**Hand-over note: transforming remote-control car robot**

I visited a toy importer who wants a radio-controlled car that stands up into a robot at one button press, and folds back the same way. It is for children from six years. Their present toy needs both hands to change, and children lose interest in it.

What they need:

- **Volume:** 100,000 a year.
- **Cost:** about 15 US dollars ex works, without handset and box.
- **Carton:** it is packed as a car. The tray takes 410 mm length, 170 mm width and 100 mm height, with everything that sticks out.
- **Robot:** at least 260 mm tall, with a head, a chest that faces forward and arms spread to the sides. Nothing may be taken off or left over.
- **Change:** 3 seconds at most each way, without help.
- **Driving:** in both forms, at 1 m/s or more. It must also spin on the spot. All wheels in view should look like car wheels.
- **Play:** half an hour on a charge, with a change about once a minute.
- **Supply:** one 3.7 V rechargeable lithium cell, charged inside the toy from an ordinary USB Type-C lead.
- **Radio:** 2.4 GHz, from a separate handset.
- **Lights and sound:** lamps at the nose and tail of the car, a lit chest and face on the robot, and a small loudspeaker.
- **Mass:** 950 g at most, because it will fall off tables.
- **Rough hands:** children will push the body down and pull the arms while it stands or moves. It has to give way and work again afterwards.
- **Place of use:** dry indoor hard floors, with dust and hair.
- **Standards:** EN 71-1 and EN IEC 62115.

The customer has no wishes about how it is made or who supplies the parts. They would like to see the change working before they talk about colours.

---

**What has to be lifted, driven and survived**

I budget 850 g: 520 g in a base that stays on the floor, 90 g torso, 50 g roof, 100 g chest with head, and 90 g for both arms. The worst lift is the start from the car, with everything lying flat. The torso's weight acts at about 0.09 m from its pivot. Chest, arms and half the roof (0.215 kg) act at 0.18 m. That is about 0.46 N m. A child's hand can ask for any torque, so the lift needs a set limit above this.

**One fold that leaves the chest level**

Tipping the whole car onto its tail gives height, but takes the wheels off the floor. Folding the front half up as one block keeps them down, but then the bonnet stands on end and the headlamps look at the ceiling.

I choose a four-bar linkage. The torso (183 mm between pivots) and the roof (176 mm) are its long sides; base (73 mm) and chest (76 mm) are its short ones. The torso turns 90 degrees and the roof 95, while the chest tilts only 2. The bonnet becomes the shoulders and still faces forward. The torso's pivot lies low, 27 mm above the floor, so in the car the torso lies face down ahead of the foot. The raised tip of the roof stands 295 mm high.

One motor moves all of this. Separate drives for arms and head would add motors, bridges and wires across hinges, which would strain the 15 dollars.

**A lift that holds itself and gives way**

Spur gears alone would need a brake or a holding current. A single-start worm has a lead angle of 4.8 degrees, under the 8 or so at which acetal slides on nylon, and holds both forms without either.

The 280-size motor drives 30:1 by worm, then 56:10 and 80:10, together 1,344:1. At 42 degrees a second and 0.7 N m the output is 0.51 W, from about 2.2 W taken by the motor (0.6 A at 3.7 V).

The last wheel would be 64 mm across. Centred 27 mm above the floor, a full one would reach below it. I use sectors of 23 teeth, one in each shin, driven by two pinions on a 3 mm cross shaft. At 0.9 N m the teeth carry 0.9 / 0.032 = 28 N, or 14 N a side. With 3.4 mm width, module 0.8 and a form factor of 0.3 that is 17 MPa, and twice that if one side takes everything. Acetal, the weaker side, yields at about 65 MPa, so the teeth bear a slip; their wear is to be tested.

The worm cannot be driven backwards, so the overload clutch sits behind it: ramped dogs under a 4 N spring, which slip at 0.9 N m on the torso.

Upright, the shins stop on the cross shaft, 36 mm from the pivot, with up to 25 N. In the car they rest on two ribs of the foot, 49 mm away, which stand over blocks of the chassis. Two cams close leaf switches 15 degrees before the stops. The lift then runs on at half speed until its current rises, so no encoder is needed.

**Arms from doors, and a head pushed flat**

A door on a plain front hinge is about 160 mm long and would reach some 230 mm from the middle. I hang each door on two 58 mm links instead. It stays parallel to the body and moves 57 mm out and 47 mm forward, so the robot is 267 mm wide over its mirrors.

The turning roof pushes a slider 13.4 mm, and the slider's peg turns a slotted crank. Three ramped dogs join crank and link under a 10 N spring and ride over at about 0.14 N m. A second spring shuts the door.

The head needs no drive. A light spring raises it, and a tongue of the roof folds it into the torso's hollow back.

**Spinning on wheels that look like car wheels**

Steering with a servo cannot spin the toy on the spot. Two 130-size motors, one for each rear wheel, can. Through 20.5:1 each wheel turns at 530 rpm; with 48 mm tyres that is 1.33 m/s. The rated 0.011 N m gives 0.46 N at each tyre.

Plain front wheels would have to scrub sideways. With half the weight on them and a friction of 0.6, that needs 4.2 × 0.6 × 0.137 = 0.35 N m. The rear wheels give 0.06 N m rated, and slip at about 0.16. Castors would cure this, but do not look like car wheels. I fit free-turning hubs with nine rollers each, set at 45 degrees, left- and right-handed. The car's visible front wheels are dummies in the doors, 2.5 mm clear of the floor.

**Materials and tools for 100,000 a year**

This volume pays for injection moulds. Structure and skins are ABS, mostly with 1.6 mm walls and 0.8 degrees of draft, and with side cores for pin bores. Loaded links and sectors are glass-filled nylon, gears acetal against nylon, lift case and rollers acetal, lenses polycarbonate, tyres TPE. The mirrors stand out furthest and are soft PVC.

Round pins are headed or cropped from steel wire. The lift shaft is drawn hexagon bar. Pins run in greased moulded bores; on dry floors I do without seals.

To save tools and paint, all four rims are alike, each roller hub is two equal halves, and most skins stay black as moulded.

**Power, lamps and wires past the hinges**

Half an hour from 850 mAh allows 1.7 A on average. Driving takes 0.8 A, the lamps 0.15 A, and a change each minute about 0.03 A. The rest is for starts and spins. With all three motors blocked the toy draws 5.1 A; the pack can give 8.5 A, and a 6 A fuse covers shorts.

The main board lies on the drive case and carries receiver, motor bridges, charger and sound. The Type-C socket is in the tail. Motors, switches, speaker, pack and leaded lamps are bought.

Only one pair of leads crosses the lift. It passes round the lift shaft, climbs inside the left shin and feeds a lamp board in the torso. From there the chest's leads run in loops that pay out as it folds. The arms have no wires.

**Putting it together and getting back in**

Drive and lift are closed units that can be tried on the bench. Speaker, switch and drive go into the chassis first, then the lift with its torso, then the foot and roller wheels. Roof and rear shell follow, then the chest, built on the bench. Doors, rear wheels and battery come last.

The battery door has a tab and one captive screw, so it needs a tool and the screw cannot be lost. The main board is harder to reach. Rear bumper and shell unscrew, but the shell slides off backward, past where the rear wheels stand, so these must be pulled off first.

**Check against the brief**

- Tray: met, at 370 × 153 × 90 mm over fin, mirrors and roof scoop.
- Robot's height: met, 295 mm. Head, forward chest and spread arms: met, with nothing left over.
- Change: 75 / 42 + 15 / 21 = 2.5 s, met by calculation at 3.7 V. On a nearly flat cell it is slower and must be timed.
- Speed: 1.33 m/s, met by calculation. Spinning, and hard starts as a robot: to be tested.
- Wheels that look like car wheels: met in the car, where the doors hide the roller wheels. On the robot these show their rollers round a spoked face, so there it is only partly met. The chromed hubs must become black, so that they and the rollers read as a tyre. I ask the buyer whether that is enough, since the doors' lugs, under 1 mm ahead of the rollers in the car, leave no room for guards.
- Half an hour: met by the current budget; to be tested.
- Cell and Type-C charging: met in layout. Radio and control: to be tested, since the firmware is still to be written.
- Lights and sound: nose, chest, face and loudspeaker are provided. The rear lamps shine up through the fenders just ahead of the rear axle, so lamps at the tail itself are missed. Two red leaded lamps must be added in the rear bumper, fed from the main board.
- Mass: 850 g, met as an estimate. Falls off a table: not shown. Fin, splitter and hinge lugs must pass drop tests before tooling.
- Rough hands: the lift gives way at 0.9 N m and the arms at about 0.14; both to be tested. Pushed straight down over its pivot, the upright chest yields only at 0.9 / 0.014 = 64 N, since that pivot stands just 14 mm ahead of the lift's. The roof's raised tip stands right above the roof's own pivot and does not yield at all; shins, roof and wheel pins must be sized for a child's full push. The arms give way only when swung level, not when pressed down. Both links of each arm need a sprung joint near the shoulder that lets the arm drop and lifts it again; force, room and cost have to be worked out. Pushed backward while upright, the body cannot give way: its stop has to bear the push until the toy tips. A child may hold the base down meanwhile, so shins and cross shaft must be sized and tested for that.
- Dust and hair: to be tested, since no bearing is sealed.
- EN 71-1 and EN IEC 62115: to be tested. The folding torso can catch a finger against the foot with 0.9 / 0.049 = 18 N at the shins' rests, and more nearer the pivot; the gap must be guarded, or that force shown to be harmless.
- Volume: the chosen processes suit 100,000 a year.
- Cost: not costed; this has to be done from quotes before release. The single lift motor, the lack of encoders and the shared parts serve it. The 59 different mouldings work against it.

Weak spots that I accept: the folded torso is only about 5 mm above the floor, and about 1 mm less when driven against its stop. The doors have about 5 degrees of play, which their springs take up one way. Torso and cross shaft float 0.7 mm sideways, so each shin has a 1.1 mm lead-in to find its pinion again. The rear wheels are pressed on, which makes a repair of the main board workshop work.

The model below has neither the yielding shoulders, the proven stop, the tail lamps nor the black hubs yet, and I don't release it for tooling without all four, passed drop tests, a safe finger gap, a costing and the buyer's answer on the rollers.

design.py (build123d, millimetres) builds the pieces and their assembly, and ends with product, the parts list, where each made piece names the folder of its shop programs. Its other words: bodies: what moves as one, the first standing still; joins: how the copies of a body hold; joints: a tree, each at 0 in the pose drawn; stops: copies that meet at the end of a range; loops: pins that close a linkage; couples: gears, screws, belts and cables; followers: pushed along until they touch; rolls: how it runs on the floor; springs: their two ends; cables: drawn only; order: each copy with the way it comes from, and how far; show: about six seconds of the product at work; along: threaded on before the wire is fixed; yearly: how many are made in a year; spec: the ratings, loads, sizes and flows of such a product; drives: what moves each axis. Part 1 of 5:

FILE: design.py
"""Radio-controlled toy car that stands up into a robot. x to its left, y backward, z up; origin on the floor under the rear axle.
Body pieces are drawn where they lie in the car, the torso as it stands in the robot."""
import cmath
import math
from functools import cache
from itertools import combinations

from build123d import *


# Mouldings
WALL = 1.6
DRAFT, CORE_DRAFT = 0.8, 0.55  # degrees, on walls and on core pins
SEAM = 0.7  # between panels that move, measured along the body
PLAY, GEAR_PLAY = 0.2, 0.12  # of a pin in a moulded bore, and of a shaft that keeps teeth in mesh
GRIP = 0.07  # interference of a shaft in a gear
GLUE_GAP = 0.06
LEAD_IN = 0.4  # chamfer at the mouth of a bore that takes a pin
SIDES = (1, -1)  # left, right

# Tapping screws: thread, length, clearance hole, pilot, boss, room for the head
SCREW, SCREW_L, CLEAR, PILOT, BOSS, HEAD_ROOM = 2.6, 8, 2.9, 2.1, 5.5, 5.8
LONG_SCREW_L = 10
SMALL, SMALL_L, SMALL_CLEAR, SMALL_PILOT, SMALL_BOSS = 2.2, 6.5, 2.5, 1.75, 4.6

# Main axes as (y, z) in the car
WHEEL_R = 24
REAR_AXLE = (0, WHEEL_R)
ROLLER_AXLE = (-137, WHEEL_R)
FRONT_AXLE = (-200, 26.5)  # the dummy wheels stay clear of the floor with all play taken up
LIFT_AXIS = (-88, 27)
CHEST_AXIS = (-270, 13)
ROOF_AXIS = (-26, 66)
NECK_AXIS = (-200, 43)  # roof and head on the carrier
LIFT = 90  # degrees from robot to car
HEAD_FOLD = 55
PIN = 3  # axles and main hinges
LINK_PIN, LINK_PIN_L, DOOR_PIN_L = 2, 11, 8
PIN_SEAT, LINK_SEAT = 2.96, 1.97  # the moulded holes that they are pressed into
HEXAGON, HEX_LEAD = 5, (2.1, 1.3)  # lift shaft across flats; end radius and length of its lead-in

# Body sections: y, height of the middle, then (x, z) of each crease from the crown outward
REAR_ROWS = [
    (-104, 86.5, (38, 84.5), (45, 81), (56.5, 57), (63, 55.5), (68, 53), (72, 46), (73.5, 18)),
    (-76, 85.5, (37, 83.5), (44, 80.5), (55.5, 60), (63, 58.5), (68, 56.5), (72, 49), (73.5, 18)),
    (-49, 81.5, (36, 79.5), (43, 77), (54.5, 60), (63, 59.5), (68, 58), (72, 53), (73.5, 18)),
    (-22, 76.5, (35, 75.3), (43, 73.5), (54, 67.5), (62.5, 68), (67.5, 66), (72, 56.5), (73.5, 18)),
    (4, 72, (33, 71.2), (42, 70.3), (53, 69.3), (62, 70.5), (67, 69.5), (72, 58), (73.5, 18)),
    (30, 66.5, (32, 66), (42, 65.8), (53, 65.8), (61.5, 67), (66, 66), (71, 52), (73, 18)),
    (56, 60, (31, 59.5), (42, 59.3), (52, 59.3), (60, 60), (64, 59), (68, 48), (70.5, 18)),
]
ROOF_ROWS = [
    (-220, 57, (57, 50.5), (59.3, 49), (60.2, 46.5)),
    (-198, 63.5, (55.5, 57.8), (58.3, 56.2), (59.5, 53.5)),
    (-174, 71, (50, 65.5), (54, 63.5), (59, 52.5)),
    (-150, 78, (44, 74), (49, 71.5), (58, 50.5)),
    (-125, 84, (40, 81), (46, 78), (57, 53)),
    (-100, 86.5, (38, 84.5), (45, 81), (56.3, 57)),
    (-76, 85.5, (37, 83.5), (44, 80.5), (55.5, 60)),
    (-49, 81.5, (36, 79.5), (43, 77), (54.5, 61)),
]
NOSE_ROWS = [
    (-292, 21, (29, 15), (54, 8), (55, 0)),
    (-272, 36.8, (34, 30.2), (54, 22), (55, 0)),
    (-252, 45.2, (41, 40.4), (54, 38), (55, 0)),
    (-228, 53.4, (42, 49.6), (54, 48.6), (55, 0)),
]
WEDGE_ROWS = [  # raised on the nose
    (-292, 21.5, (7, 21.1), (10, 18.5), (11, 0)),
    (-272, 39.2, (10.5, 38.4), (17.5, 33), (18.5, 0)),
    (-248, 49, (14.5, 47.8), (24, 42.5), (25, 0)),
]
COWL_ROWS = [  # sunk on both sides of the head's opening
    (-266, 37, (16, 36.8), (21, 35.8), (40, 30), (54, 27), (55, 0)),
    (-248, 47.4, (17.2, 46.8), (22, 40.8), (40, 39.8), (54, 38.6), (55, 0)),
    (-232, 53, (18.4, 52.3), (23.5, 49.2), (41, 47.8), (54, 47.2), (55, 0)),
    (-212, 59, (19, 58.3), (24, 57.4), (43, 55), (54, 53.6), (55, 0)),
    (-192, 64, (20, 63.5), (25, 63), (44, 61), (54, 57.4), (55, 0)),
]
FENDER_ROWS = [  # y, then (x, z) of inner edge, crest, shoulder, top and foot of the flank; the shoulder and the corners between the rows are rounded off
    (-265, (38, 10), (50.6, 10), (54.6, 9), (55.4, 4), (56.4, 0)),
    (-261, (38, 36), (51.3, 38.6), (58.2, 35.4), (60, 18), (62.4, 0)),
    (-246, (38, 40), (52.8, 46), (64.6, 43), (66.6, 25), (69.6, 0)),
    (-226, (38, 47.6), (56.8, 54), (69.8, 50.8), (70.4, 35.5), (72.4, 0)),
    (-192, (40, 56), (58, 59), (69.7, 58), (70.5, 44), (72.5, 0)),
]
FENDER_STEEP = (1, 0.85, 0.4, 0.25, 0)  # the share of the wall that lies along y at each row
DOOR_ROWS = [  # y, then (x, z) of the belt line, the corner of the round shoulder, and each crease down to the sill
    (-234, (60, 47), (69.6, 43.6), (70.3, 34), (71.2, 20), (71.3, 18.6), (71.5, 16.4), (71.8, 14), (72, 10)),
    (-208, (60.3, 56), (72.6, 56.2), (72.8, 47), (73.2, 20), (73.2, 18.6), (71.4, 16.4), (71.2, 14), (72.4, 10)),
    (-186, (60, 55.4), (72.6, 56), (73, 46.5), (73.4, 20), (73.4, 18.6), (70.8, 16.4), (70.6, 14), (72.4, 10)),
    (-164, (59.6, 53), (71.4, 51), (72.4, 41), (73.2, 20), (73.2, 18.6), (70.4, 16.4), (70.2, 14), (72.4, 10)),
    (-155, (59, 50.3), (67.6, 47), (68, 41), (68.2, 19), (69.6, 17.6), (70, 16), (70, 14), (72.2, 10)),
    (-68, (56.4, 60.8), (65.8, 58.6), (66, 55), (66.2, 27), (72.4, 21), (73, 16.4), (71.2, 14), (73.4, 10)),
]
DOOR_PANELS = ((0, 4), (3, 5), (4, 6))  # rows of the arch, of its rear facet, and of the straight panel behind it

# Rear shell
CABIN_SEAM, SEAM_SLOPE = (-59, 81), 0.7  # a point (y, z) of the seam behind roof and doors; its run for each mm of height
SILL_Z = 21
TAIL_EDGE = [(31, 28), (50, 46.5), (66, 46.5)]  # where shell and rear bumper meet
REAR_ARCH = [(-27, 0), (-26.5, 33), (-16, 47), (-1, 52), (15, 51), (26, 42), (30, 27), (30.5, 0)]
SPINE = [(9, -62, 84), (6, -62, 87.5), (5.5, -38, 85), (4.5, 9, 77), (3.5, 46, 67.5), (11, -62, 50), (7, 50, 50)]
BUTTRESS = [(37, -53, 79.4), (42.6, -53, 77.5), (51.4, -44, 74.6), (56, -44, 63), (42, -44, 77.6), (41, -16, 72.6), (50, -22, 69.6), (54.4, -36, 65), (36, -55, 50), (58, -48, 50), (39, -14, 50), (56.4, -32, 50)]
SCOOP_WALLS = [((55.4, -73, 60.6), (-0.9, -0.22, -0.36)), ((47.6, -44.6, 62), (-0.42, 0.9, -0.05)), ((50, -44, 62.2), (0, 0.06, -1))]  # inner wall, rear wall and floor of the hollow ahead of it: a point, and the way into the wall
SHELL_FLANGE = [(44.6, 60), (44.6, 63.6), (42.6, 65), (42.6, 90), (70, 90), (70, 60)]  # turned in along the cabin's seam, (x, z)
LOUVRES, LOUVRE_L, LOUVRE_H = (10, -10, -30), 21, 3
VENT = [(55.6, -14.6), (64.2, -15.8), (66, -39), (57, -39)]
FENDER_EYE = [(62.4, 3), (66, 1.4), (66.2, -9), (63, -12)]
HONEYCOMB_AT, HONEYCOMB_PITCH = (45, 2), 4.4
FENDER_CREASE = [(-29, 37.6), (-44, 35.6), (-46, 33.6), (-29, 35.4)]  # (y, z)
CHARGE_PORT = (6.6, 41.7, 48.9)  # half width, bottom and top: room for a USB Type-C plug's grip of 12.35 x 6.5
CAP_AT, CAP_D, CAP_SEAT, CAP_SPIGOT = (-22, 25), 15, 70.5, 9
SHELL_SCREWS = [((50, -57), 47), ((50, 42), 51)]  # (x, y) and the height at which tower and boss meet
VENT_STRIP = (56, -27, 52)  # middle of a lamp strip's upper face
STRIP_L, STRIP_W, STRIP_HOLES, THIN_BOARD = 42, 9, 18, 1.0

# Wing
WING_X, WING_T, WING_Z = 65, 2.6, 77
END_PLATE = [(69, 79.5), (67, 81), (49, 80), (29, 64), (44, 60), (65, 69)]
FIN = [(77.2, 77.8), (76.8, 81.5), (-31, 85), (-32, 79), (44, 60), (70, 61), (76, 75)]
BLADE = [(0, 57, 77, 77.5), (26, 56, 77, 78), (WING_X + 1, 49, 67, 77)]  # x, leading and trailing edge, height
WING_SCREW, WING_SEAT, WING_FOOT = (61.8, 39), 56.4, (58.2, 66.8)  # its spigot stands in a cup of the shell
FIN_PEG = (0, 25)

# Rear bumper
REAR_BUMPER = [(72.8, 26, 8.6), (72.8, 26, 30), (69.5, 26, 48), (69, 52, 46), (67, 65, 35), (68, 55, 13), (40, 67, 34), (40, 57, 12)]
TAIL_SCREW, TAIL_Y = (30, 23), 48  # (x, z), and the end of the floor

# Roof
SCREEN_R, SCREEN_Y = 91, -126  # foot of the windscreen in plan
SCREEN_TOP = -134
SCOOP = [(6, -52, 86.8), (6.5, -78, 89.8), (7, -94, 90.3), (10.5, -96, 85), (9.5, -52, 82), (12, -97, 70), (11, -50, 70)]
WINDOW_TOP = [(46.2, -60), (47.2, -112), (49.8, -142), (55.8, -180), (70, -180), (70, -60)]  # side window in plan
WINDOW_SILL = [(-62, 88), (-81, 63), (-118, 57.5), (-146, 54.5), (-172, 56), (-178, 59), (-178, 88)]
QUARTER_LIGHT = [(-152, 45), (-153.2, 45), (-161.2, 75), (-160, 75)]  # the bar across the side window, (y, z)
SCOOP_MOUTH = [(0.5, -94.2), (5.6, -94.2), (7.6, -97), (0.5, -97)]  # in plan
COWL_RIBS_X = 10.5
TONGUE = [(-212, 58.6), (-233, 52.7), (-255, 44.9)]
TONGUE_PLAN = [(14.8, -211), (14.8, -231), (16, -231.5), (13.8, -252.5), (12.3, -253.5)]
ROOF_EAR_X = (25.5, 29)
GOOSE_X, GOOSE_T, GOOSE_R, GOOSE_SEAT = 38.8, 3, (37, 47), 75
GOOSE_HEEL = ((222, 47), (252, 42), (284, 39))  # (degrees, radius) where it narrows over the battery
APRON_X, APRON = 12, (170, 238)  # the curved wall that closes the gap under the raised roof: inner edge, degrees
GOOSE_SCREWS = (-81, -97)
TOWER_X = (40.7, 44)

# Bonnet and front bumper
NOSE = [(0, -287.5), (13, -284), (49, -259.5)]  # in plan
GRILLE_TOP = [(0, 23.5), (13, 24), (48.6, 33)]  # (x, z)
FANG_X, NOSE_ROUND = 49, 25
BONNET_HEM = 14.5
FENDER_SEAM = [(60, -196), (61.5, -206), (65.6, -222), (66.3, -229.5), (69, -230.6), (80, -231.5)]  # between bonnet and door, in plan
NOSE_BACK = [(51.5, -257.8), (52, -233), (46, -233), (21, -259), (15.5, -252)]  # where the nose drops to the cowl, in plan
HOOD_VENTS, HOOD_VENT_W = ((0.1, 0.42), (0.47, 0.78)), 3.4  # along the foot of that wall: shares of its length
HEADLAMP = [(65, -223.6, 48.7), (59, -238.5, 46.2), (52.6, -255.4, 39.8), (52.2, -260.5, 30.5), (52.4, -263, 19.5), (59.4, -258.8, 19.5), (59, -256.2, 31), (61.2, -248.8, 37), (64.4, -237.3, 42.8)]
HEADLAMP_WAY, HEADLAMP_TAPER = (0.5, -0.65, 0.57), 8  # the lens is glued into a tapered seat from outside
GATE_FLAT = 0.5  # off the lens's lowest corner, where its gate is cut
CORNER_LAMP = [(54.2, 21.4), (53.8, 29.8), (57.4, 30.2), (58.2, 21.4)]  # (x, z)
BONNET_SCREWS = [(20.6, -232), (41.6, -243.2)]
SPLITTER = [(0, -289), (19, -286), (24, -292.5), (69, -259.5), (71, -234), (66, -234), (62, -251), (50, -251), (48, -255.4), (13, -279.3), (0, -282.8)]
SPLITTER_Z = (8.4, 11.4)
BUMPER_FIN, BUMPER_FIN_X = [(-234, 10), (-238.5, 13.8), (-247, 26), (-255, 24.5), (-259, 10)], (68.2, 70.6)
GRILLE_BACK = 3  # behind the bonnet's lip
BUMPER_SCREW, BUMPER_SEAT = (20.25, 21), -274
LED_D, LED_FLANGE = 3, 3.8
HEADLAMP_LED, CORNER_LED = (57, -243), (55, -254.4, 25.6)

# Carrier and arm linkage
CARRIER_Z = (32.6, 34.4)
CARRIER = [(0, -192), (38.5, -192), (38.5, -211), (53.5, -222), (53.5, -235), (60.2, -238), (60.2, -246.2), (52, -246.6), (46, -252), (22, -267), (0, -267)]
CHEST_EAR_X, TORSO_LUG_X = (17.5, 23), (13, 17.2)
CHEST_STOP = (24, 26, -211, -202)  # the ribs that lie on the torso's back in the car
NECK_EARS_X = ((14, 17), (21.6, 25.1))
HEAD_ROOM_X = 13.9
HEAD_GUIDE = (1.1, 2.2, 2.8)  # the ribs that lead the folding head into its opening: lead-in, width and height
ARM_L = 58
STRUT_AT, CONTROL_AT = (49, -229), (40, -221)
STRUT_Z, CRANK_Z, CONTROL_Z, LUG_T = (34.7, 40.7), (36.2, 38.6), (38.6, 41.8), 2.3
CONTROL_END_Z, CONTROL_DROP = (34.4, 37.6), (24, 50)  # the link's door end lies lower, to pass under the roof's skirt: its faces, and where it drops
STRUT_W, CONTROL_W, ARM_HUB, END_PLAY, LINK_PLAY = 6.6, 4.6, 9, 0.1, 0.1
STRUT_CRANK = [(0, 0), (-0.3, 12), (-0.3, 23), (-2.9, 35), (-2.9, 48)]  # its middle line in plan, from the shoulder
STRUT_BELLY, STRUT_RIBS = (16, 21, 44, 48.5, 33.2, 41.8), (14, 25, 36, 47)  # where it deepens and narrows again, its bottom and top there; the ribs and end walls of its channel
SHOULDER_Z, SHOULDER_NECK, SHOULDER_BOSS = (19.8, 46.8), 44.4, 7  # ends of the strut's pin, which turns in carrier and bonnet; top of the strut's hub
SHOULDER_PAD = [(39.3, -213), (53.2, -222.3), (53.2, -240.6), (39.3, -240.6)]  # doubles the plate round both pivots
CLUTCH_PIN, CLUTCH_PIN_HEAD, CLUTCH_PIN_TIP = 4, 6.8, 5.6
ARM_SPRING = dict(wire=0.7, outer=5.8, coils=3.5, free=7.6, fitted=5.6)  # 10 N: a forced arm rides over its dogs at 0.14 N m
ARM_DOGS, ARM_DOG_R, ARM_DOG_H, ARM_DOG_RAMP = 3, (2.6, 4.2), 0.7, 65
DOOR_WIRE, DOOR_COIL_R, DOOR_COILS, DOOR_COIL_PITCH, DOOR_LEG, DOOR_PRELOAD = 0.7, 4.5, 4, 0.75, 11.5, 60  # shuts the door with 21 N mm
SPRING_LUG, SPRING_POST, SPRING_POST_WAY = (11, 2.6), (11.5, 4.4), 190  # radius and diameter of what its legs bear on: on the strut, on the carrier
SPRING_LUG_Z = 47.5  # top of the lug, which the upper leg cannot ride over
CRANK_R, CRANK_AT = 10.2, 110  # roof's crank pins about the neck axis, and their direction in the car
SLIDER_X, SLIDER_W, SLIDER_Z, SLIDER_PEG, FORK_W = 32.6, 8.2, (34.5, 36), 3, 5
SLOT_AT = 27  # degrees that the arm crank's slot points forward in the car
GUIDE_Y, GUIDE_LIPS = (-227, -195), (-203, -196.5)

# Doors
WELL_R, WELL_X = 25.3, 57
SILL_NOTCH = [(-101, 5), (-101, 10), (-155, 13), (-160, 10.2), (-171, 10.2), (-177, 15), (-180, 15), (-180, 5)]  # leaves a fin behind the wheel
DOOR_HANDLE = [(-84, 51.4), (-101, 49), (-102, 50.8), (-84.5, 53.2)]  # (y, z)
HANDLE_BACK = (3, 62.4)  # width of the rim and face of the pad that its hollow raises on the inside
DOOR_LAP = [(70.7, -230, 18), (70.3, -230, 25), (70.1, -234.5, 18)]  # inside of the tab that shuts on the bonnet's side
DOOR_SEAT, DOOR_SEAT_Z = (62.6, 65.1, -104.5, -98.6), 27  # the rib ahead of the sill that the door's tail shuts against and lies on
MIRROR_AT, MIRROR_SEAT, MIRROR_PEG, MIRROR_Z = (-152.5, 46.6), 68.2, 3, 59.5
MIRROR_X, MIRROR_SHELL = 70, ((2, 12.7, 5.7), (0, 13, 6), (-4, 11, 4.8), (-6.4, 6.6, 2.2))  # its middle; distance behind the stalk, width and height of each section

# Head as it stands on the chest
HEAD_SPLIT = -228
HEAD_RING = [(4, 80), (9.5, 77.5), (12.3, 70), (12.3, 60.5), (7.2, 45.4)]  # (x, z) where face and skull meet
FACE = [(3.5, -234.5, 78.4), (8.4, -233, 76), (11.2, -233.6, 69), (11.4, -232.6, 61), (3.6, -240, 63), (2.6, -238.4, 53), (6.4, -232.6, 46.4)]
VISOR = [(1.8, -243.4, 58.6), (2.6, -244.6, 62), (3, -243.2, 69), (4.2, -238.6, 76), (10, -237.2, 71.4), (8.8, -238.2, 65.2), (2.2, HEAD_SPLIT, 58.2), (10.8, HEAD_SPLIT, 65.6), (11, HEAD_SPLIT, 72), (4.8, HEAD_SPLIT, 77)]
CREST = [(4.2, HEAD_SPLIT, 81.8), (4.2, HEAD_SPLIT, 70)], [(4.1, -232.5, 81.1), (4, -237, 78.2), (3.9, -237.6, 75)], [(4.1, -224, 81), (3.9, -220.4, 76.6), (3.8, -219, 71)]  # on the split, ahead of it and behind it
CHIN = [(2, -238.6, 47.4), (2.4, -239.4, 51.6), (1.2, -239.4, 53), (3.4, HEAD_SPLIT, 45.9), (4.4, HEAD_SPLIT, 50.6), (2, HEAD_SPLIT, 53.4)]
BROW = [(2.2, 69.4), (3.2, 72.4), (4.6, 75.4)]
SKULL = [(3.5, -224, 79), (8.4, -223, 75.6), (10.8, -221, 68), (6, -218, 70), (10, -220, 57), (6, -215.5, 57), (6.4, -216, 45.9)]
CHEEK, CHEEK_RIBS = [(4.6, 51.8), (4.4, 56.6), (7.4, 61.2), (10.4, 62.6), (10, 59), (7, 51.8)], (6, 7.4, 8.8)
EAR = [(0, 62.5), (0, 72), (3.2, 70.6), (4.6, 67.2), (3.2, 63.8)]  # half of it: distance from the split, z
HEAD_SCREW_Z, HEAD_LED_Z = 71, 58
NECK_ARM_X = (9.6, 13.6)
SPRING_WIRE, SPRING_R, SPRING_TURNS, SPRING_PITCH, SPRING_LEGS = 0.5, 2.4, 5.25, 0.7, (10, 22)

# Torso as it stands
BACK_Y = (-86.8, -85)
TORSO_FACE = -104.3
BREAST = [(29, 137.5), (31.5, 140), (31.5, 195), (29, 197.5)]  # the front tier, over the lamp board
CHEST_PLATE = [(32, 169), (45, 174), (43.8, 192), (36, 197.5)]
WAIST = [(35.5, 148), (35.5, 178)]
HIPS = [(24, 102.5), (34, 104), (38.5, 110), (40.5, 140), (38.5, 153), (30, 158)]
TIERS = ((BREAST, TORSO_FACE, 2), (CHEST_PLATE, -97.5, 2), (WAIST, -98, 1.5), (HIPS, -99, 3))  # half outline, face and bevel
PECTORAL = [(24, 171.5), (36, 173.5), (41.8, 179), (41.8, 191), (36, 196), (23, 195), (17.5, 182)]
THIGH = [(15, 107), (30, 106), (34, 112), (37, 140), (34, 153), (27, 157.5), (14, 156), (11, 128)]
THIGH_PLATE = [(15.5, 123), (21, 120), (27, 127), (30, 146), (27, 153.5), (19, 154), (14.6, 149)]
KNEE = [(18, 102.8), (27, 102.8), (28.8, 106), (28, 112), (17.2, 112), (16.6, 106)]
PISTON_X = 22.6
STACK = (([(6.5, 104.5), (9, 108), (7.5, 113.7)], -102.6, 1.2, -0.2), ([(4, 113.5), (6.8, 122)], -104, 1, -0.3), ([(3.4, 121.8), (6, 127), (5.6, 136.3)], -106, 2.2, 0),
         ([(9, 167.5), (15, 171.5), (14, 177), (11, 179.6)], -108.4, 1.8, 0))  # up the middle to the badge: half outline, face, bevel and slope
FLANK_RIBS = ((39.6, 136.5, 1.6, 6), (39.8, 140, 1.6, 6), (39.3, 143.5, 1.6, 6), (38.6, 148, 3, 8), (36, 153.6, 3, 9), (37.6, 109.5, 4, 9.5), (34.8, 165, 2, 9),
              (44, 178, 2, 5), (43.7, 182.5, 2, 4), (43.4, 187, 2, 3))  # x of its foot, z, width and length from the back
CHEST_LAMP = [(10, 181), (17.6, 190.5), (16.6, 193.8)]
BELLY_LAMP = [(4.5, 141), (10, 151), (12.8, 160.5), (6, 166.2)]
ARMOUR_SCREWS = [(35.6, 185), (22, 130)]  # (x, z)
TORSO_BOARD, TORSO_BOARD_Y, TORSO_BOARD_SCREWS = (28.5, 141, 194), -100.7, [(23.6, 181), (21, 146)]  # half width, bottom, top
FACE_WINDOW = (5.5, 163.5, 179)  # in the board, for the folded head
HARNESS_HOLE, PLUG_HOLE = (22, 112), ((12, 112), 8.4)  # the supply plug passes the large end of this keyhole
HARNESS_NOTCH = (28.6, -100.4)  # in the armour's top, over the lamp sockets
RAIL_X, RAIL_WALL_X, LEG_BOSS_X = (24.6, 31.2), 29, 38  # faces of a shin, inside of its outer wall, end of its boss for the lift shaft
RAIL = [(-88, 32.4), (-80.8, 37), (-80, 52), (-80, 104), (-68, 103.5), (-62.5, 92), (-62.5, 52), (-68, 33), (-84, 23.3)]
SHIN_LEAD, SHIN_LEAD_Z = (1.1, 15), (43, 63)  # the lead-in that takes the outer wall over its pinion: depth at the rear edge and angle; bottom and top
SHIN_BOSS, SHIN_BOSS_Y = [(30.9, 50), (30.9, 72), (26.4, 70.4), (23.5, 67), (23.5, 52), (25.8, 49)], (-77.3, -82.8)  # the cap over each pinion, where the cross shaft enters
SHAFT_SEAT, SHAFT_SEAT_X = (3.06, 7, 0.7), (23.5, 24.6)  # each upright shin stops on the cross shaft: the seat's diameter and height, and how far ahead of the shaft's middle it ends; its faces
LEAD_RIB, LEAD_RIB_X = [(-81.8, 52.6), (-80.7, 53), (-80.7, 62.9), (-78.4, 65.2), (-78.4, 69.8), (-80.6, 69.8), (-81.8, 68.4)], (26.5, 27.3)  # in the left cap: it pinches the lamp leads against the outer wall, clear of the pinion
SHIN_Y, KNEE_PLATE = -73, [(11.5, 81), (14.5, 75), (25, 75), (25, 103)]  # its arch stands over the drum
KNEE_PANEL, KNEE_PANEL_Y = [(8, 82.4), (11, 85), (11, 106)], -78
SHIN_ARCH, SHIN_ARCH_X, SHIN_ARCH_R = [(-75, 55), (-85.5, 100), (-85.5, 131), (-80.5, 128), (-71, 113), (-64, 104), (-62.2, 95), (-62.2, 55.5)], 34, 25.6  # it lies over a roller wheel in the car
HEAD_WINDOW, HEAD_WINDOW_LEAD = (14.5, 136, 195), (0.7, 30)  # half width, bottom and top; width and angle of its lead-in
STAY_X, STAY_Y = (14.7, 17.2), -98.6  # the ribs behind the lugs for the chest

# Chassis and foot
FLOOR_Z = (9, 10.8)
FLOOR = [(0, TAIL_Y), (54, TAIL_Y), (56.3, 30), (56.3, -28), (56, -99), (44.2, -99.6), (44.2, -75.2), (31.2, -75.2), (31.2, -152), (26, -158), (0, -158)]
SILL = [(73.6, -27, 9), (73.6, -100, 9), (73.4, -99.9, 12), (73.2, -27.3, SILL_Z), (73.2, -72, SILL_Z), (67, -98, SILL_Z), (49.8, -98, SILL_Z), (49.5, -100, 9), (49.5, -27, 9), (49.8, -27.3, SILL_Z)]
ANKLE, ANKLE_AXIS, ANKLE_R, ANKLE_POST = (32.4, 52.8, -92.3, -74.2), (-77, 33), 19.6, 43.6  # the curved hoods beside the shins, and the inner face of the post under each
BULKHEAD = [(42.4, 10), (42.8, 63.4), (51, 63.4), (54.5, 57), (61, 55), (61.4, 10)]  # the wall that closes the rear body behind each hood, (x, z)
JAMB = [(51, -93.4, 9), (61.6, -93.4, 9), (51.4, -93, 37), (61.2, -93, 37), (52, -77.5, 57.5), (59, -77.5, 55), (51, -74, 9), (61.6, -74, 9), (52, -74.8, 57.5), (59, -74.8, 55)]  # the slanted face behind each door
DECK_Z = 30.8
FOOT = [(31.2, -100, 10.8), (31.2, -152, 10.8), (26, -158, 10.8), (30.8, -100, 28.2), (30.8, -151.7, 26.5), (25.8, -157.6, 25), (28.5, -100, DECK_Z), (28.2, -150.6, DECK_Z), (23.4, -155.8, DECK_Z)]
INSTEP = [(18.6, -144, 20), (18.6, -93.7, 20), (7.5, -142, 31), (9.5, -94.2, 48), (18, -141, 29), (18, -94.1, 42)]
LEDGE = [(13, -101, 30), (13, -93.3, 30), (11, -100, 45), (8, -95.4, 51), (8, -93.7, 51), (12.4, -93.6, 47)]
TOE = [(11.1, -155.2, 20), (23.3, -155.2, 20), (11.4, -155, DECK_Z), (23, -155, DECK_Z), (11.8, -148.4, 41.2), (22.4, -148.4, 41.2), (11.8, -143.5, 41.2), (22.4, -143.5, 41.2),
       (11.1, -128, 20), (23.3, -128, 20), (11.5, -129, 35), (22.8, -129, 35)]
TOE_PRONGS, PRONG_Z = ([(11.9, -145), (14.6, -145), (14.6, -130), (8.6, -129)], [(19.5, -145), (22.5, -145), (23.2, -126.5), (19.3, -128)]), 40.6  # in plan
RIDGE = [(13.4, -134.4, 20), (20.6, -134.4, 20), (13.4, -108, 20), (21.4, -108, 20), (14.2, -134, 39.4), (19.8, -134, 39.4), (14.3, -132.6, 40.8), (19.7, -132.6, 40.8), (15.4, -112, 46), (20.4, -112, 46)]
ARCH = [(9, -116, 20), (14, -123, 20), (23.2, -122, 20), (23.2, -96, 20), (9, -96, 20), (11.6, -110, 45.6), (15, -117.5, 45), (20.6, -117.5, 45), (22.6, -110, 47.4), (21, -102.5, 49), (14.6, -102.5, 48.4)]
ANKLE_STEP = [(14, -108, 30), (23, -108, 30), (14, -80, 30), (23, -80, 30), (14.6, -103, 44), (22.7, -103, 44), (15.4, -95.6, 51.6), (22.5, -95.6, 51.6), (15.4, -94, 52.8), (22.5, -94, 52.8), (15.4, -81, 52.8), (22.5, -81, 52.8)]
HORN = [(14.8, -93, 40), (22.7, -93, 40), (14.8, -82, 40), (22.7, -82, 40), (15.3, -92, 53), (22.5, -92, 53), (15.5, -86, 60.6), (22.3, -86, 60.6), (15.5, -84.6, 60.6), (22.3, -84.6, 60.6)]
FOOT_LAMP = [(6.2, -124.5), (4.4, -117), (5, -110)]
FOOT_LOUVRES = ((-107, 9), (-104, 8.2), (-101, 7.2))  # y and half width
TOE_GRILLE, TOE_GRILLE_RIBS = (3.2, -154, -141, 33.4), 4  # half width, front, back and top of the block between the toes
FOOT_SCREWS, FOOT_SEAT = [(23, -156.2), (24.5, -117)], 14.5
FOOT_STRIP = (0, -125, 26)
AXLE_BLOCK = (14.2, 27, 3.8, 27.6)  # for a roller wheel's pin: inner and outer x, half length, top
FLOOR_RIB, FLOOR_RIB_X = [(-134, 10), (-134, 20.5), (-76, 20.5), (-54, 13), (-54, 10)], (19.6, 21.1)  # from each block past the lift case: it carries the stop's force in the car
SHIN_REST = (24.8, 27, 5)  # the ribs over the blocks that the shins lie on in the car: x, x, half length

# Wheels
TRACK = 73.5  # to the outer faces
RIM_D, RIM_LIP, RIM_W, SPOKES = 42, 43.5, 15, 7
TYRE_STRETCH = 0.45  # on the radius
ROLLERS, ROLLER_D, ROLLER_END, ROLLER_L, ROLLER_SLANT = 9, 8.6, 7.4, 15, 45
ROLLER_PIN, ROLLER_PIN_L = 1.5, 20
HUB_X, HUB_R, HUB_W, HUB_SCREW_R = 42.3, 17.5, 20, 8.5
HUB_PIN_L, STUB_PIN_L, STUB_BEARING = 37, 21, 8
AXLE_X = 0.05  # the half axles butt in the middle while both wheels are pressed on

# Drive: teeth of motor pinion, counter gear, counter pinion and axle gear
DRIVE_M, DRIVE_TEETH = 0.5, (9, 42, 10, 44)
DRIVE_MOTOR = dict(d=20.1, flats=15.1, body=25, cap=5, tabs=3, shaft=9, boss=6.1, boss_h=1.6)
MOTOR_SHAFT = 2  # of both sizes of motor
TAB_AT = 0.33  # of a motor's diameter, from its axis to each solder tab
DRIVE_MOTOR_X, DRIVE_BAY_X, DRIVE_CASE_X = 30, (31.8, 42.6), 44.4
DRIVE_CASE_Y, DRIVE_CASE_H = (-13.4, 38.4), 13.2
DRIVE_SCREWS, EAR_T = [(48.2, -8), (48.2, 24)], 2
COUNTER_SHAFT, COUNTER_SHAFT_L = 2, 16
MAIN_BOARD, MAIN_BOARD_AT, MAIN_BOARD_HOLES, BOARD_T = (76, 62), (0, 20, 42), [(34, 13), (-34, 13), (34, -27), (-34, -27)], 1.6

PLUGS = {  # on the main board: middle (x, y), pitch, pins, and 1 on top or -1 underneath. Only the four lamp sockets are alike, and they are wired alike
    "battery": (22, -25.5, 3.96, 3, 1), "switch": (-25.2, -26.5, 2, 3, 1), "drive motors": (-15, 26.5, 2.5, 4, -1), "lift motor": (-16, -26.5, 2.5, 2, 1), "speaker": (-27, -19, 1.25, 2, 1),
    "limits": (-5.8, -26.5, 2, 4, 1), "left vent": (12, 27, 2, 2, -1), "right vent": (-28, 27, 2, 2, -1), "foot": (3.6, -26.5, 2, 2, 1), "torso": (11, -26.5, 2, 2, 1),
}
CHARGE_SOCKET = (0, 28)  # USB Type-C, at the rear edge
WIRE_PITCH = 2  # of the holes that leads are soldered into on the lamp boards
STRIP_PADS = (12.5, 0)
TORSO_PADS = (14, 144)  # (x, z) of the supply leads
LOOMS = {"left": (22.9, ("headlamp", "corner", "face")), "right": (-22.9, ("headlamp", "corner"))}  # sockets at the torso board's top edge: x, and the lamps on each plug
LOOM_PITCH, LOOM_Z = 1.25, 189.5

# Lift: module, pinion and wheel of each stage from the output back
LIFT_STAGES = ((0.8, 10, 80), (0.5, 10, 56))
STAGE_WAYS = (69, -90)  # direction from each shaft to the next: the cross shaft lies in the middle of the drum
SECTOR_X, SECTOR_TEETH, PINION_X = (25.3, 28.7), (-6, 16), (25.2, 28.8)  # faces of the gears in each shin; the sector's first and last tooth
WORM_M, WORM_D, WORM_L, WORM_TEETH, WORM_REACH = 0.5, 6, 9, 30, 10.4
LIFT_MOTOR = dict(d=24.2, flats=18.3, body=30.8, cap=6, tabs=3.5, shaft=10, boss=8, boss_h=2)
LIFT_CASE_X, LIFT_CASE_WALL = (9.3, 10.8), 1.5  # inside and outside of each half
LIFT_CASE = [(-104, 11), (-28.5, 11), (-28.5, 47.6), (-91.7, 47.6), (-91.7, 38), (-104, 26)]
DRUM_STEPS, DRUM_RING = ((17.8, 7.6), (16.4, 10.8)), (9.5, 13)  # radius and half width of its band and of its cheeks; the ring on each cheek
GEAR_SHAFT, GEAR_SHAFT_L, SECTOR_HUB = 2.5, 25, 8.4
CAM_SEAT, CAM_FLAT, CAM_FLAT_WAY = 3, 3.7, 30  # each end of the lift hub takes a cam in one position only: length, and distance and direction of its flat
CAM_L = 5.6
LIFT_CASE_SCREWS = [(-99.9, 15.1), (-69, 15.1), (-32.6, 15.1), (-87.6, 43.5)]
LIFT_TABS, LIFT_TAB_Z = (-116, -23.5), (17, 19.4)
CLUTCH_SPRING = dict(wire=0.5, outer=5.5, coils=4, free=8.4, fitted=5.2)  # 4 N: the dogs begin to ride over at 0.9 N m on the lift
DOGS, DOG_H = 6, 0.8
CAM_R, CAM_TOP, CAM_LOBE = 6, 8.6, (-38, -3, 14, 45)  # degrees: foot and top of the ramp, top and foot of its back
STOP_Y, STOP_X = (-73.5, -69.8), (29.1, 31.4)  # the ribs that steady the upright shins

# Limit switches: leaf switches that close after 0.9 +-0.4 at the nose and may be bent 4
LIMIT_L, LIMIT_H, LIMIT_T = 8, 6, 5  # block that holds the blades
LIMIT_HOLES, LIMIT_HOLE, LIMIT_TAIL, LIMIT_TAILS = (-2.2, -6), 1.6, 3.5, (-0.6, 1.8)
LEAF_L, LEAF_W, LEAF_T, LEAF_GAP, LEAF_NOSE = 15, 2.6, 0.2, 1.2, 2.2
LIMIT_WAY, LIMIT_FREE, LIMIT_SWING = 75, 0.2, 15  # direction of the nose from the lift axis, its gap to the cam's round, and degrees that it may be bent

# Supply and sound
BATTERY, BAY = (30, 30, 10), (15.5, 46.5, -53.4, -17)
BATTERY_AT, BAY_SCREW, DOOR_TAB = (31, -35.8), (38, -57.7), (27.5, 34.3)
DOOR_SCREW, DOOR_SCREW_L, INSERT, INSERT_L = 3, 6, 4, 4  # a captive M3 screw in a heat-set insert
DOOR_EAR_Z, DOOR_WAIST = (11.5, 13.6), (2.3, 2.3)  # diameter and length of the screw's waist
RETAINER, RETAINER_BORE, RETAINER_T = 5.5, 2.4, 0.6  # the washer behind the door's ear that springs over the thread and keeps the screw in the door
PAD, PAD_ROOM = (28, 26, 1.2), 0.9  # foam on both faces of the pack: it lets it swell, and keeps door and plug off it
POCKET, POCKET_Z, SUPPLY_LEAD = (17.5, 35.2, -52.8, -17.2), 28.2, (26.3, -24.5)  # over the pack, for its plug and slack lead
PLUG, PLUG_AT, PLUG_PITCH, PLUG_GRIP = (12.6, 11, 5.2), (26.3, -41, 25.5), 3.5, 5  # the socket's sizes, and the middle of its mouth
SWITCH_AT, SWITCH_Z, SWITCH_HOLES, SWITCH_TRAVEL = (-39.3, -66), 17, 15, 3
SPEAKER_AT = (-26.5, -40.6)
SPEAKER_D = 28  # outside diameter
SPEAKER_H = 5  # depth over all
SPEAKER_RIM = 2  # width of the gasket on the rim
SPEAKER_RIM_H = 0.6  # gasket thickness
SPEAKER_TRAY = 2.6  # basket depth, rim to floor
SPEAKER_FLOOR = 22  # diameter of the basket's floor
SPEAKER_CUP = 13.5  # magnet cup diameter
SPEAKER_VENT = 2.2  # vents in the floor

# Worked-out sizes
DRIVE_ROOM = [DRIVE_M * (a + b) / 2 for a, b in (DRIVE_TEETH[:2], DRIVE_TEETH[2:])]
COUNTER_Y, MOTOR_Y = DRIVE_ROOM[1], sum(DRIVE_ROOM)
LIFT_SHAFTS = [LIFT_AXIS]
for (module, pinion, wheel), way in zip(LIFT_STAGES, STAGE_WAYS):
    step = cmath.rect(module * (pinion + wheel) / 2, math.radians(way))
    LIFT_SHAFTS.append((LIFT_SHAFTS[-1][0] + step.real, LIFT_SHAFTS[-1][1] + step.imag))
CROSS_AXIS, CLUTCH_AXIS = LIFT_SHAFTS[1:]
WORM_Y, WORM_Z = CLUTCH_AXIS[0], CLUTCH_AXIS[1] - (WORM_M * WORM_TEETH + WORM_D) / 2
LIFT_MOTOR_Y = WORM_Y + WORM_REACH
LIFT_MOTOR_TABS = [(LIFT_MOTOR_Y + LIFT_MOTOR["body"] + 2.8, WORM_Z + way * TAB_AT * LIFT_MOTOR["d"]) for way in SIDES]
CRANK_PIN = (NECK_AXIS[0] + CRANK_R * math.cos(math.radians(CRANK_AT)), NECK_AXIS[1] + CRANK_R * math.sin(math.radians(CRANK_AT)))
PEG_OFFSET = (CONTROL_AT[0] - SLIDER_X) * math.tan(math.radians(SLOT_AT))
CHEST_AXIS_UP = (LIFT_AXIS[0] + CHEST_AXIS[1] - LIFT_AXIS[1], LIFT_AXIS[1] + LIFT_AXIS[0] - CHEST_AXIS[0])
AXLE_L = TRACK - 2.8 - AXLE_X
HUB_PIN_TIP = HUB_X + HUB_W / 2 + 0.9 - HUB_PIN_L
BATTERY_Z = FLOOR_Z[0] + WALL + PAD_ROOM
INSERT_Z = DOOR_EAR_Z[1]
ROLLER_R = WHEEL_R - ROLLER_D / 2
SHIN_FRONT_Z, TORSO_BACK_Z = (LIFT_AXIS[1] + y - LIFT_AXIS[0] for y in (RAIL[2][0], BACK_Y[1]))  # where these faces lie in the car
CRANK_PIN_L = SLIDER_X + FORK_W / 2 + 0.4 - ROOF_EAR_X[0]
NECK_PIN_L = ROOF_EAR_X[1] - NECK_EARS_X[1][0] + 1
CLUTCH_PIN_Z = CONTROL_Z[1] + ARM_SPRING["fitted"]
DOOR_COIL_Z = STRUT_Z[1] + 2.1  # middle of the door spring
NOSE_R = CAM_R + LIMIT_FREE + LEAF_NOSE
LIMIT_PRESSED = math.degrees(math.acos((2 * LEAF_L ** 2 + NOSE_R ** 2 - (CAM_TOP + LEAF_NOSE) ** 2) / (2 * LEAF_L * math.hypot(LEAF_L, NOSE_R))) - math.atan(NOSE_R / LEAF_L))  # by 2.4 at the nose


# ---------------------------------------------------------------- shapes that mouldings are built from
def tan(degrees):
    return math.tan(math.radians(degrees))


def spot(axis, uv, level):
    """The point of an outline that is seen along the axis: (y, z) along x, (x, z) along y, (x, y) along z."""
    u, v = uv
    return Vector({"x": (level, u, v), "y": (u, level, v), "z": (u, v, level)}[axis])


def polar(centre, r, degrees):
    return centre[0] + r * math.cos(math.radians(degrees)), centre[1] + r * math.sin(math.radians(degrees))


def on_line(ends, u, under=0.0):
    """The point at u of the line through two points, lowered by under."""
    (u0, v0), (u1, v1) = ends
    return u, v0 + (v1 - v0) * (u - u0) / (u1 - u0) - under


def rect(u0, u1, v0, v1):
    return [(u0, v0), (u1, v0), (u1, v1), (u0, v1)]


def whole(half):
    """A half outline and its mirror image."""
    return [*half, *[(-u, v) for u, v in reversed(half) if u]]


def twin(points):
    return [*points, *[(-x, y, z) for x, y, z in points if x]]


def both(*shapes):
    return [*shapes, *[shape.mirror(Plane.YZ) for shape in shapes]]


def inset(outline, by):
    points = [complex(*p) for p in outline]
    turn = 1j * math.copysign(1, sum((a.conjugate() * b).imag for a, b in zip(points, points[1:] + points[:1])))
    normals = [turn * (b - a) / abs(b - a) for a, b in zip(points, points[1:] + points[:1])]
    moved = [p + by * (m + n) / (1 + (m.conjugate() * n).real) for p, m, n in zip(points, normals[-1:] + normals, normals)]
    return [(p.real, p.imag) for p in moved]


def closed(rings):
    return Solid(Shell([Face(Wire.make_polygon(ring)) for ring in rings]))


def prism(axis, outline, root, tip, draft=DRAFT):
    """The outline at root, narrowing by its draft toward tip."""
    a = [spot(axis, p, root) for p in outline]
    b = [spot(axis, p, tip) for p in inset(outline, abs(tip - root) * tan(draft))]
    return closed([a, b, *[(a[k - 1], a[k], b[k], b[k - 1]) for k in range(len(a))]])


def block(x0, x1, y0, y1, z0, z1):
    return prism("z", rect(x0, x1, y0, y1), z0, z1, 0)


def post(axis, at, d, root, tip, draft=DRAFT):
    """A round boss that is d across at its tip and grows toward its root."""
    base, length = Plane(spot(axis, at, root), z_dir=spot(axis, (0, 0), tip - root)), abs(tip - root)
    return Solid.make_cone(d / 2 + length * tan(draft), d / 2, length, base) if draft else Solid.make_cylinder(d / 2, length, base)


def rod(axis, at, d, start, end):
    return post(axis, at, d, start, end, 0)


def pilot(axis, at, mouth, deep, d=PILOT):
    """The blind hole for a tapping screw, with its lead-in."""
    way = math.copysign(1, deep)
    return post(axis, at, d - 2 * abs(deep) * tan(CORE_DRAFT), mouth - way, mouth + deep, CORE_DRAFT).fuse(post(axis, at, d - 0.2, mouth - 0.1 * way, mouth + 0.6 * way, 30))


def pin_bore(at, d, bottom, mouth):
    """The side core for a pin's bore along x, with its lead-in."""
    return rod("x", at, d, bottom, mouth).fuse(post("x", at, d, mouth, mouth - LEAD_IN, 45), rod("x", at, d + 2 * LEAD_IN, mouth, 120))


def funnel(at, d, mouth, way):
    """The lead-in of a bore along z that goes that way from its mouth."""
    return post("z", at, d - 0.1, mouth - 0.1 * way, mouth + LEAD_IN * way, 40)


def waisted(size, low, high, land=2.8):
    """A long bore along z, round or (with an outline for its size) shaped: it is true to size in the middle, and has draft toward both ends."""
    ends = [(end + way, (low + high + way * land) / 2) for end, way in ((low, -1), (high, 1))]
    if isinstance(size, list):
        return prism("z", size, low - 1, high + 1, 0).fuse(*[prism("z", inset(size, -abs(end - waist) * tan(CORE_DRAFT)), end, waist, CORE_DRAFT) for end, waist in ends])
    return rod("z", (0, 0), size, low - 1, high + 1).fuse(*[post("z", (0, 0), size, end, waist, CORE_DRAFT) for end, waist in ends])


def side_of(point, normal):
    normal = Vector(normal).normalized()
    return normal, normal.dot(Vector(point))


def facets(planes, wall=0.0, open_to=None):
    """The convex body behind the planes; with wall, the room inside it, which runs out through the face that looks open_to."""
    planes = [(n, d + 1 if wall and open_to and n.dot(Vector(open_to)) > 0.9999 else d - wall) for n, d in planes]
    rings = []
    for k, (normal, far) in enumerate(planes):
        face = Plane(normal * far, z_dir=normal)
        ring = [face.from_local_coords(corner) for corner in rect(-900, 900, -900, 900)]
        for n, d in planes[:k] + planes[k + 1:]:
            over, kept = [n.dot(p) - d for p in ring], []
            for i, p in enumerate(ring):
                if over[i - 1] * over[i] < 0 and min(abs(over[i - 1]), abs(over[i])) > 1e-8:
                    kept.append(ring[i - 1] + (p - ring[i - 1]) * (over[i - 1] / (over[i - 1] - over[i])))
                if over[i] <= 1e-8:
                    kept.append(p)
            ring = kept
        if len(ring) > 2:
            rings.append(ring)
    return closed(rings)


def gem(points, wall=0.0, open_to=None):
    """The faceted body with these corners."""
    points, planes = [Vector(p) for p in points], []
    for a, b, c in combinations(points, 3):
        normal = (b - a).cross(c - a)
        if normal.length > 1e-6:
            for n, d in (side_of(a, normal), side_of(a, -normal)):
                if all(n.dot(p) < d + 1e-7 for p in points) and all(n.dot(m) < 1 - 1e-10 for m, _ in planes):
                    planes.append((n, d))
    return facets(planes, wall, open_to)

def pod(axis, outline, root, face, bevel=0.0, tilt=(0, 0), wall=0.0, lean=DRAFT):
    """A raised panel with a convex outline, a bevelled edge and a face that may slope."""
    way, middle = math.copysign(1, face - root), [sum(c) / len(outline) for c in zip(*outline)]
    on_face = lambda p, down=0.0: spot(axis, p, face - way * down + sum(t * (c - m) for t, c, m in zip(tilt, p, middle)))
    out, inner, wider = spot(axis, (0, 0), way), inset(outline, bevel), inset(outline, -10 * tan(lean))
    threes = [[on_face(p) for p in outline[:3]]]
    for k, p in enumerate(outline):
        threes.append([on_face(outline[k - 1], bevel), on_face(p, bevel), on_face(p, bevel) - out * 10 + spot(axis, wider[k], 0) - spot(axis, p, 0)])
        if bevel:
            threes.append([on_face(outline[k - 1], bevel), on_face(p, bevel), on_face(inner[k])])
    planes, within = [side_of(spot(axis, middle, root), -out)], on_face(middle, bevel + 0.1)
    for a, b, c in threes:
        normal = (b - a).cross(c - a)
        planes.append(side_of(a, normal if normal.dot(a - within) > 0 else -normal))
    return facets(planes, wall, tuple(-out))


def web(axis, outline, faces, pull, root, eyes=()):
    """A plate that stands along the pull: its outline and round eyes seen along axis, its two faces drafted both ways from root."""
    low, high = sorted(faces)
    plate = prism(axis, outline, low - 1, high + 1, 0).fuse(*[rod(axis, at, d, low - 1, high + 1) for at, d in eyes]) if eyes else prism(axis, outline, low - 1, high + 1, 0)
    across, along = spot(axis, (0, 0), 1), spot(pull, (0, 0), 1)
    planes = [side_of(across * level + along * root, across * way + along * (up * tan(0.56))) for level, way in ((low, -1), (high, 1)) for up in SIDES]
    third = across.cross(along)
    return plate & facets([*planes, (third, 400), (-third, 400)])


def shifted(lines, depth, steep=None):
    """Sections moved into the body by depth, measured square to the surface. lines: y, then points from the middle outward and down. steep: how much of that goes along y."""
    moved = []
    for k, (y, *points) in enumerate(lines):
        before, after, back = lines[max(k - 1, 0)], lines[min(k + 1, len(lines) - 1)], steep[k] if steep else 0
        points = [complex(*p) for p in points]
        normals = [-1j * (b - a) / abs(b - a) for a, b in zip(points, points[1:])]
        row = [y + back * depth]
        for j, (p, m, n) in enumerate(zip(points, normals[:1] + normals, normals + normals[-1:])):
            way = (m + n) / (1 + (m.conjugate() * n).real) if p.real else -1j
            slope = ((complex(*after[j + 1]) - complex(*before[j + 1])) * (way / abs(way)).conjugate()).real / (after[0] - before[0])
            row.append(p + way * depth * (math.hypot(1, slope) + slope * back))
        moved.append(row)
    return moved


def skin(rows, depth=0.0):
    """A car body through its sections, crowned in the middle and creased at each point; with depth, the body that far under its surface."""
    sections = []
    for y, top, *points in shifted([(y, (0, z), *rest) for y, z, *rest in rows], depth):
        if depth:
            points[-1] += (points[-1] - points[-2]) / abs(points[-1] - points[-2]) * (2 + abs(depth))
        left, right = ([Vector(side * p.real, y, p.imag) for p in points] for side in SIDES)
        ring = left + right[::-1]
        crown = Edge.make_bezier(right[0], Vector(0, y, 2 * top.imag - left[0].Z), left[0])
        sections.append(Wire([crown, *[Edge.make_line(a, b) for a, b in zip(ring, ring[1:])]]))
    return Solid.make_loft(sections)


def height(rows, y):
    """Of a body's middle line."""
    a, b = next(pair for pair in zip(rows, rows[1:]) if pair[0][0] <= y <= pair[1][0])
    return a[1] + (b[1] - a[1]) * (y - a[0]) / (b[0] - a[0])


def pane(body, axis, window, root, tip, flange=1.2, proud=0.0):
    """A lens: it fills the window of a shell, and its flange lies against the shell's inside. body(depth) is that shell's skin."""
    plug, rim = (prism(axis, inset(window, by), root, tip) for by in (0.15, -flange))
    return ((body(proud) & plug) + (body(WALL) & rim)) - body(WALL + 1.1)


def behind_seam(by):
    """All that lies behind the cabin's seam."""
    y, z = CABIN_SEAM
    return prism("x", [(y + by + SEAM_SLOPE * (110 - z), 110), (y + by - SEAM_SLOPE * z, 0), (120, 0), (120, 110)], -100, 100, 0)


# ---------------------------------------------------------------- rear body
@cache
def rear_skin(depth=0.0):
    return skin(REAR_ROWS, depth)


def air_intake(grown):
    """The scoop ahead of the rear fender."""
    walls = [side_of((64, -75, 58), (-1, -0.1, -0.025)), side_of((72, -48, 57), (-0.25, 1, -0.76))]
    return facets([*walls, side_of((90, 0, 0), (1, 0, 0)), side_of((0, -130, 0), (0, -1, 0)), side_of((0, 0, 0), (0, 0, -1)), side_of((0, 0, 75), (0, 0, 1))], -grown)


def quarter_scoop(grown):
    """The hollow behind the side window."""
    return facets([*[side_of(*wall) for wall in SCOOP_WALLS], side_of((75, 0, 0), (1, 0, 0)), side_of((0, -90, 0), (0, -1, 0)), side_of((0, 0, 95), (0, 0, 1))], -grown)


def rear_body(depth):
    tail = prism("x", [(50 - depth * 1.05, 61), (58 - depth * 1.05, 31), (58, 0), (90, 0), (90, 100), (40 - depth * 1.05, 98.5)], -90, 90, 0)
    bumps = [gem(twin(SPINE), depth), pod("z", rect(CAP_AT[0] - 9, CAP_AT[0] + 9, CAP_AT[1] - 9, CAP_AT[1] + 9), 50, CAP_SEAT, 1, wall=depth, lean=8), *both(gem(BUTTRESS, depth))]
    for y in LOUVRES:
        high, low = height(REAR_ROWS, y) + LOUVRE_H, height(REAR_ROWS, y - LOUVRE_L) - 1.5
        bumps += both(gem([(13, y, high), (29, y, high - 1), (13, y - LOUVRE_L, low), (31, y - LOUVRE_L, low - 1), (10, y + 4, 50), (36, y + 4, 50), (10, y - LOUVRE_L - 1, 50), (36, y - LOUVRE_L - 1, 50)], depth))
    return rear_skin(depth).fuse(*bumps).cut(tail, *both(air_intake(depth), quarter_scoop(depth)))


def strip_screws(side):
    x, y, _ = VENT_STRIP
    return [(side * x, y + way * STRIP_HOLES) for way in SIDES]


def charge_port():
    wide, low, high = CHARGE_PORT
    return prism("y", rect(-wide, wide, low, high), 48, 70, -DRAFT)


def make_rear_shell():
    under = rear_skin(WALL / 2).fuse(*both(gem(BUTTRESS, WALL / 2))).cut(*both(quarter_scoop(WALL / 2)))
    with BuildPart() as shell:
        add(rear_body(0))
        add(rear_body(WALL).cut(*both(prism("y", SHELL_FLANGE, -90, -40, 0) - behind_seam(SEAM + 2))), mode=Mode.SUBTRACT)
        add(behind_seam(SEAM), mode=Mode.INTERSECT)
        add(prism("x", [(-120, 0), (-120, SILL_Z), (0, SILL_Z), *TAIL_EDGE, (66, 0)], -90, 90, 0), mode=Mode.SUBTRACT)
        add([*both(prism("x", REAR_ARCH, 60, 90, 0)), charge_port()], mode=Mode.SUBTRACT)
        add([line - rear_skin(0.2) for line in both(prism("x", FENDER_CREASE, 68, 80, 0))], mode=Mode.SUBTRACT)
        # bosses for the chassis, the lamp strips and the wing, and the ribs that cap the roof's pin
        bosses = [post("z", at, BOSS, 75, z) for at, z in SHELL_SCREWS] + [post("z", at, SMALL_BOSS, 75, VENT_STRIP[2]) for at in strip_screws(1)]
        bosses += [post("z", WING_SCREW, BOSS + 2.8, 75, WING_SEAT), prism("z", rect(*TOWER_X, ROOF_AXIS[0] - 4, ROOF_AXIS[0] + 4), 80, ROOF_AXIS[1] + PIN / 2 + PLAY)]
        add([boss & under for boss in both(*bosses)])
        add(post("z", CAP_AT, CAP_SPIGOT + 2.6, CAP_SEAT - 0.5, CAP_SEAT - 5))
        holes = [pilot("z", at, z, SCREW_L) for at, z in SHELL_SCREWS] + [pilot("z", at, VENT_STRIP[2], SMALL_L, SMALL_PILOT) for at in strip_screws(1)]
        holes += [rod("z", WING_SCREW, CLEAR, 55, 80), post("z", WING_SCREW, BOSS + PLAY, 80, WING_FOOT[0]), prism("z", VENT, 50, 80), prism("z", FENDER_EYE, 60, 80)]
        for row in range(5):
            for column in range(3):
                centre = (HONEYCOMB_AT[0] + HONEYCOMB_PITCH * (column + row % 2 / 2), HONEYCOMB_AT[1] + HONEYCOMB_PITCH * row * math.sqrt(0.75))
                holes.append(prism("z", [polar(centre, 1.8, 30 + 60 * k) for k in range(6)], 60, 80, 0))
        add([*both(*holes), rod("z", CAP_AT, CAP_SPIGOT, 60, 80), rod("z", FIN_PEG, 2.2, 60, 80)], mode=Mode.SUBTRACT)
    return shell.part


def make_vent_lens_left():
    with BuildPart() as lens:
        add(pane(rear_skin, "z", VENT, 50, 80, flange=1.0))
        add([post("z", at, SMALL_BOSS + 1, 75, 50) for at in strip_screws(1)], mode=Mode.SUBTRACT)  # round the lamp strip's bosses
    return lens.part


def make_vent_lens_right():
    return mirror(make_vent_lens_left(), Plane.YZ)


def make_deck_cap():
    with BuildPart() as cap:
        with BuildSketch(Plane.XZ):
            r, spigot = CAP_D / 2, (CAP_SPIGOT - GLUE_GAP) / 2
            Polygon((0, 1.8), (r - 2.5, 1.8), (r - 2, 2.6), (r - 0.5, 2.6), (r, 2), (r, 0), (spigot, 0), (spigot, -2.5), (spigot - 0.4, -3), (spigot - 1.4, -3), (spigot - 1.5, 0.2), (0, 0.2), align=None)
        revolve(axis=Axis.Z)
        add(prism("z", rect(-4, 4, -0.7, 0.7), 1.5, 2.8))  # grip
    return cap.part


def make_wing():
    gusset = prism("z", rect(WING_X - 0.6, WING_X + 1, WING_SCREW[1] - 3.2, WING_SCREW[1] + 3.2), 60, WING_Z) & prism("x", inset(END_PLATE, 0.1), 60, 70, 0)
    with BuildPart() as wing:
        for (x0, *a), (x1, *b) in zip(BLADE, BLADE[1:]):
            corners = [(x, y, z + up) for x, (front, back, z) in ((x0, a), (x1, b)) for y, up in ((front, -0.6), (front, 0.5), (front + 3, 1.1), (back, 0.9), (back, -0.3), (front + 3, -1.1))]
            add(both(gem(corners)))
        add(both(web("x", END_PLATE, (WING_X, WING_X + WING_T), "z", WING_Z), post("z", WING_SCREW, BOSS + 2, 60, WING_FOOT[1], 3), gusset))
        add(web("x", FIN, (-WING_T / 2, WING_T / 2), "z", WING_Z))
        add([rear_skin(), gem(twin(SPINE))], mode=Mode.SUBTRACT)  # it sits on the deck
        add([rod("z", FIN_PEG, 2, 71, 75), *both(post("z", WING_SCREW, BOSS, WING_FOOT[1] - 0.5, WING_FOOT[0]))])
        add(both(pilot("z", WING_SCREW, WING_FOOT[0], 7.2)), mode=Mode.SUBTRACT)
    return wing.part


def make_rear_bumper():
    x, z = TAIL_SCREW
    with BuildPart() as bumper:
        add(gem(twin(REAR_BUMPER)))
        add(gem(twin(REAR_BUMPER), WALL, (0, -1, 0)), mode=Mode.SUBTRACT)
        add(prism("x", [(20, 0), (30.6, 0), *[(y + 0.3, z - 0.3) for y, z in TAIL_EDGE], (66, 60), (20, 60)], -90, 90, 0), mode=Mode.SUBTRACT)
        add(prism("y", rect(-57.2, 57.2, 0, 14), 20, TAIL_Y + 0.3), mode=Mode.SUBTRACT)  # round the chassis
        add(charge_port(), mode=Mode.SUBTRACT)
        add([cup & gem(twin(REAR_BUMPER), WALL / 2) for cup in both(post("y", (x, z), HEAD_ROOM + 2.6, 70, TAIL_Y))])
        add(both(post("y", (x, z), HEAD_ROOM, 70, TAIL_Y + 2), rod("y", (x, z), CLEAR, 40, 60)), mode=Mode.SUBTRACT)
        add([prism("y", rect(u - 1.5, u + 1.5, 17, 30), 54, 70, -DRAFT) for u in range(-18, 19, 6)], mode=Mode.SUBTRACT)  # diffuser slots
    return bumper.part


# ---------------------------------------------------------------- roof
@cache
def roof_skin(depth=0.0):
    return skin(ROOF_ROWS, depth)
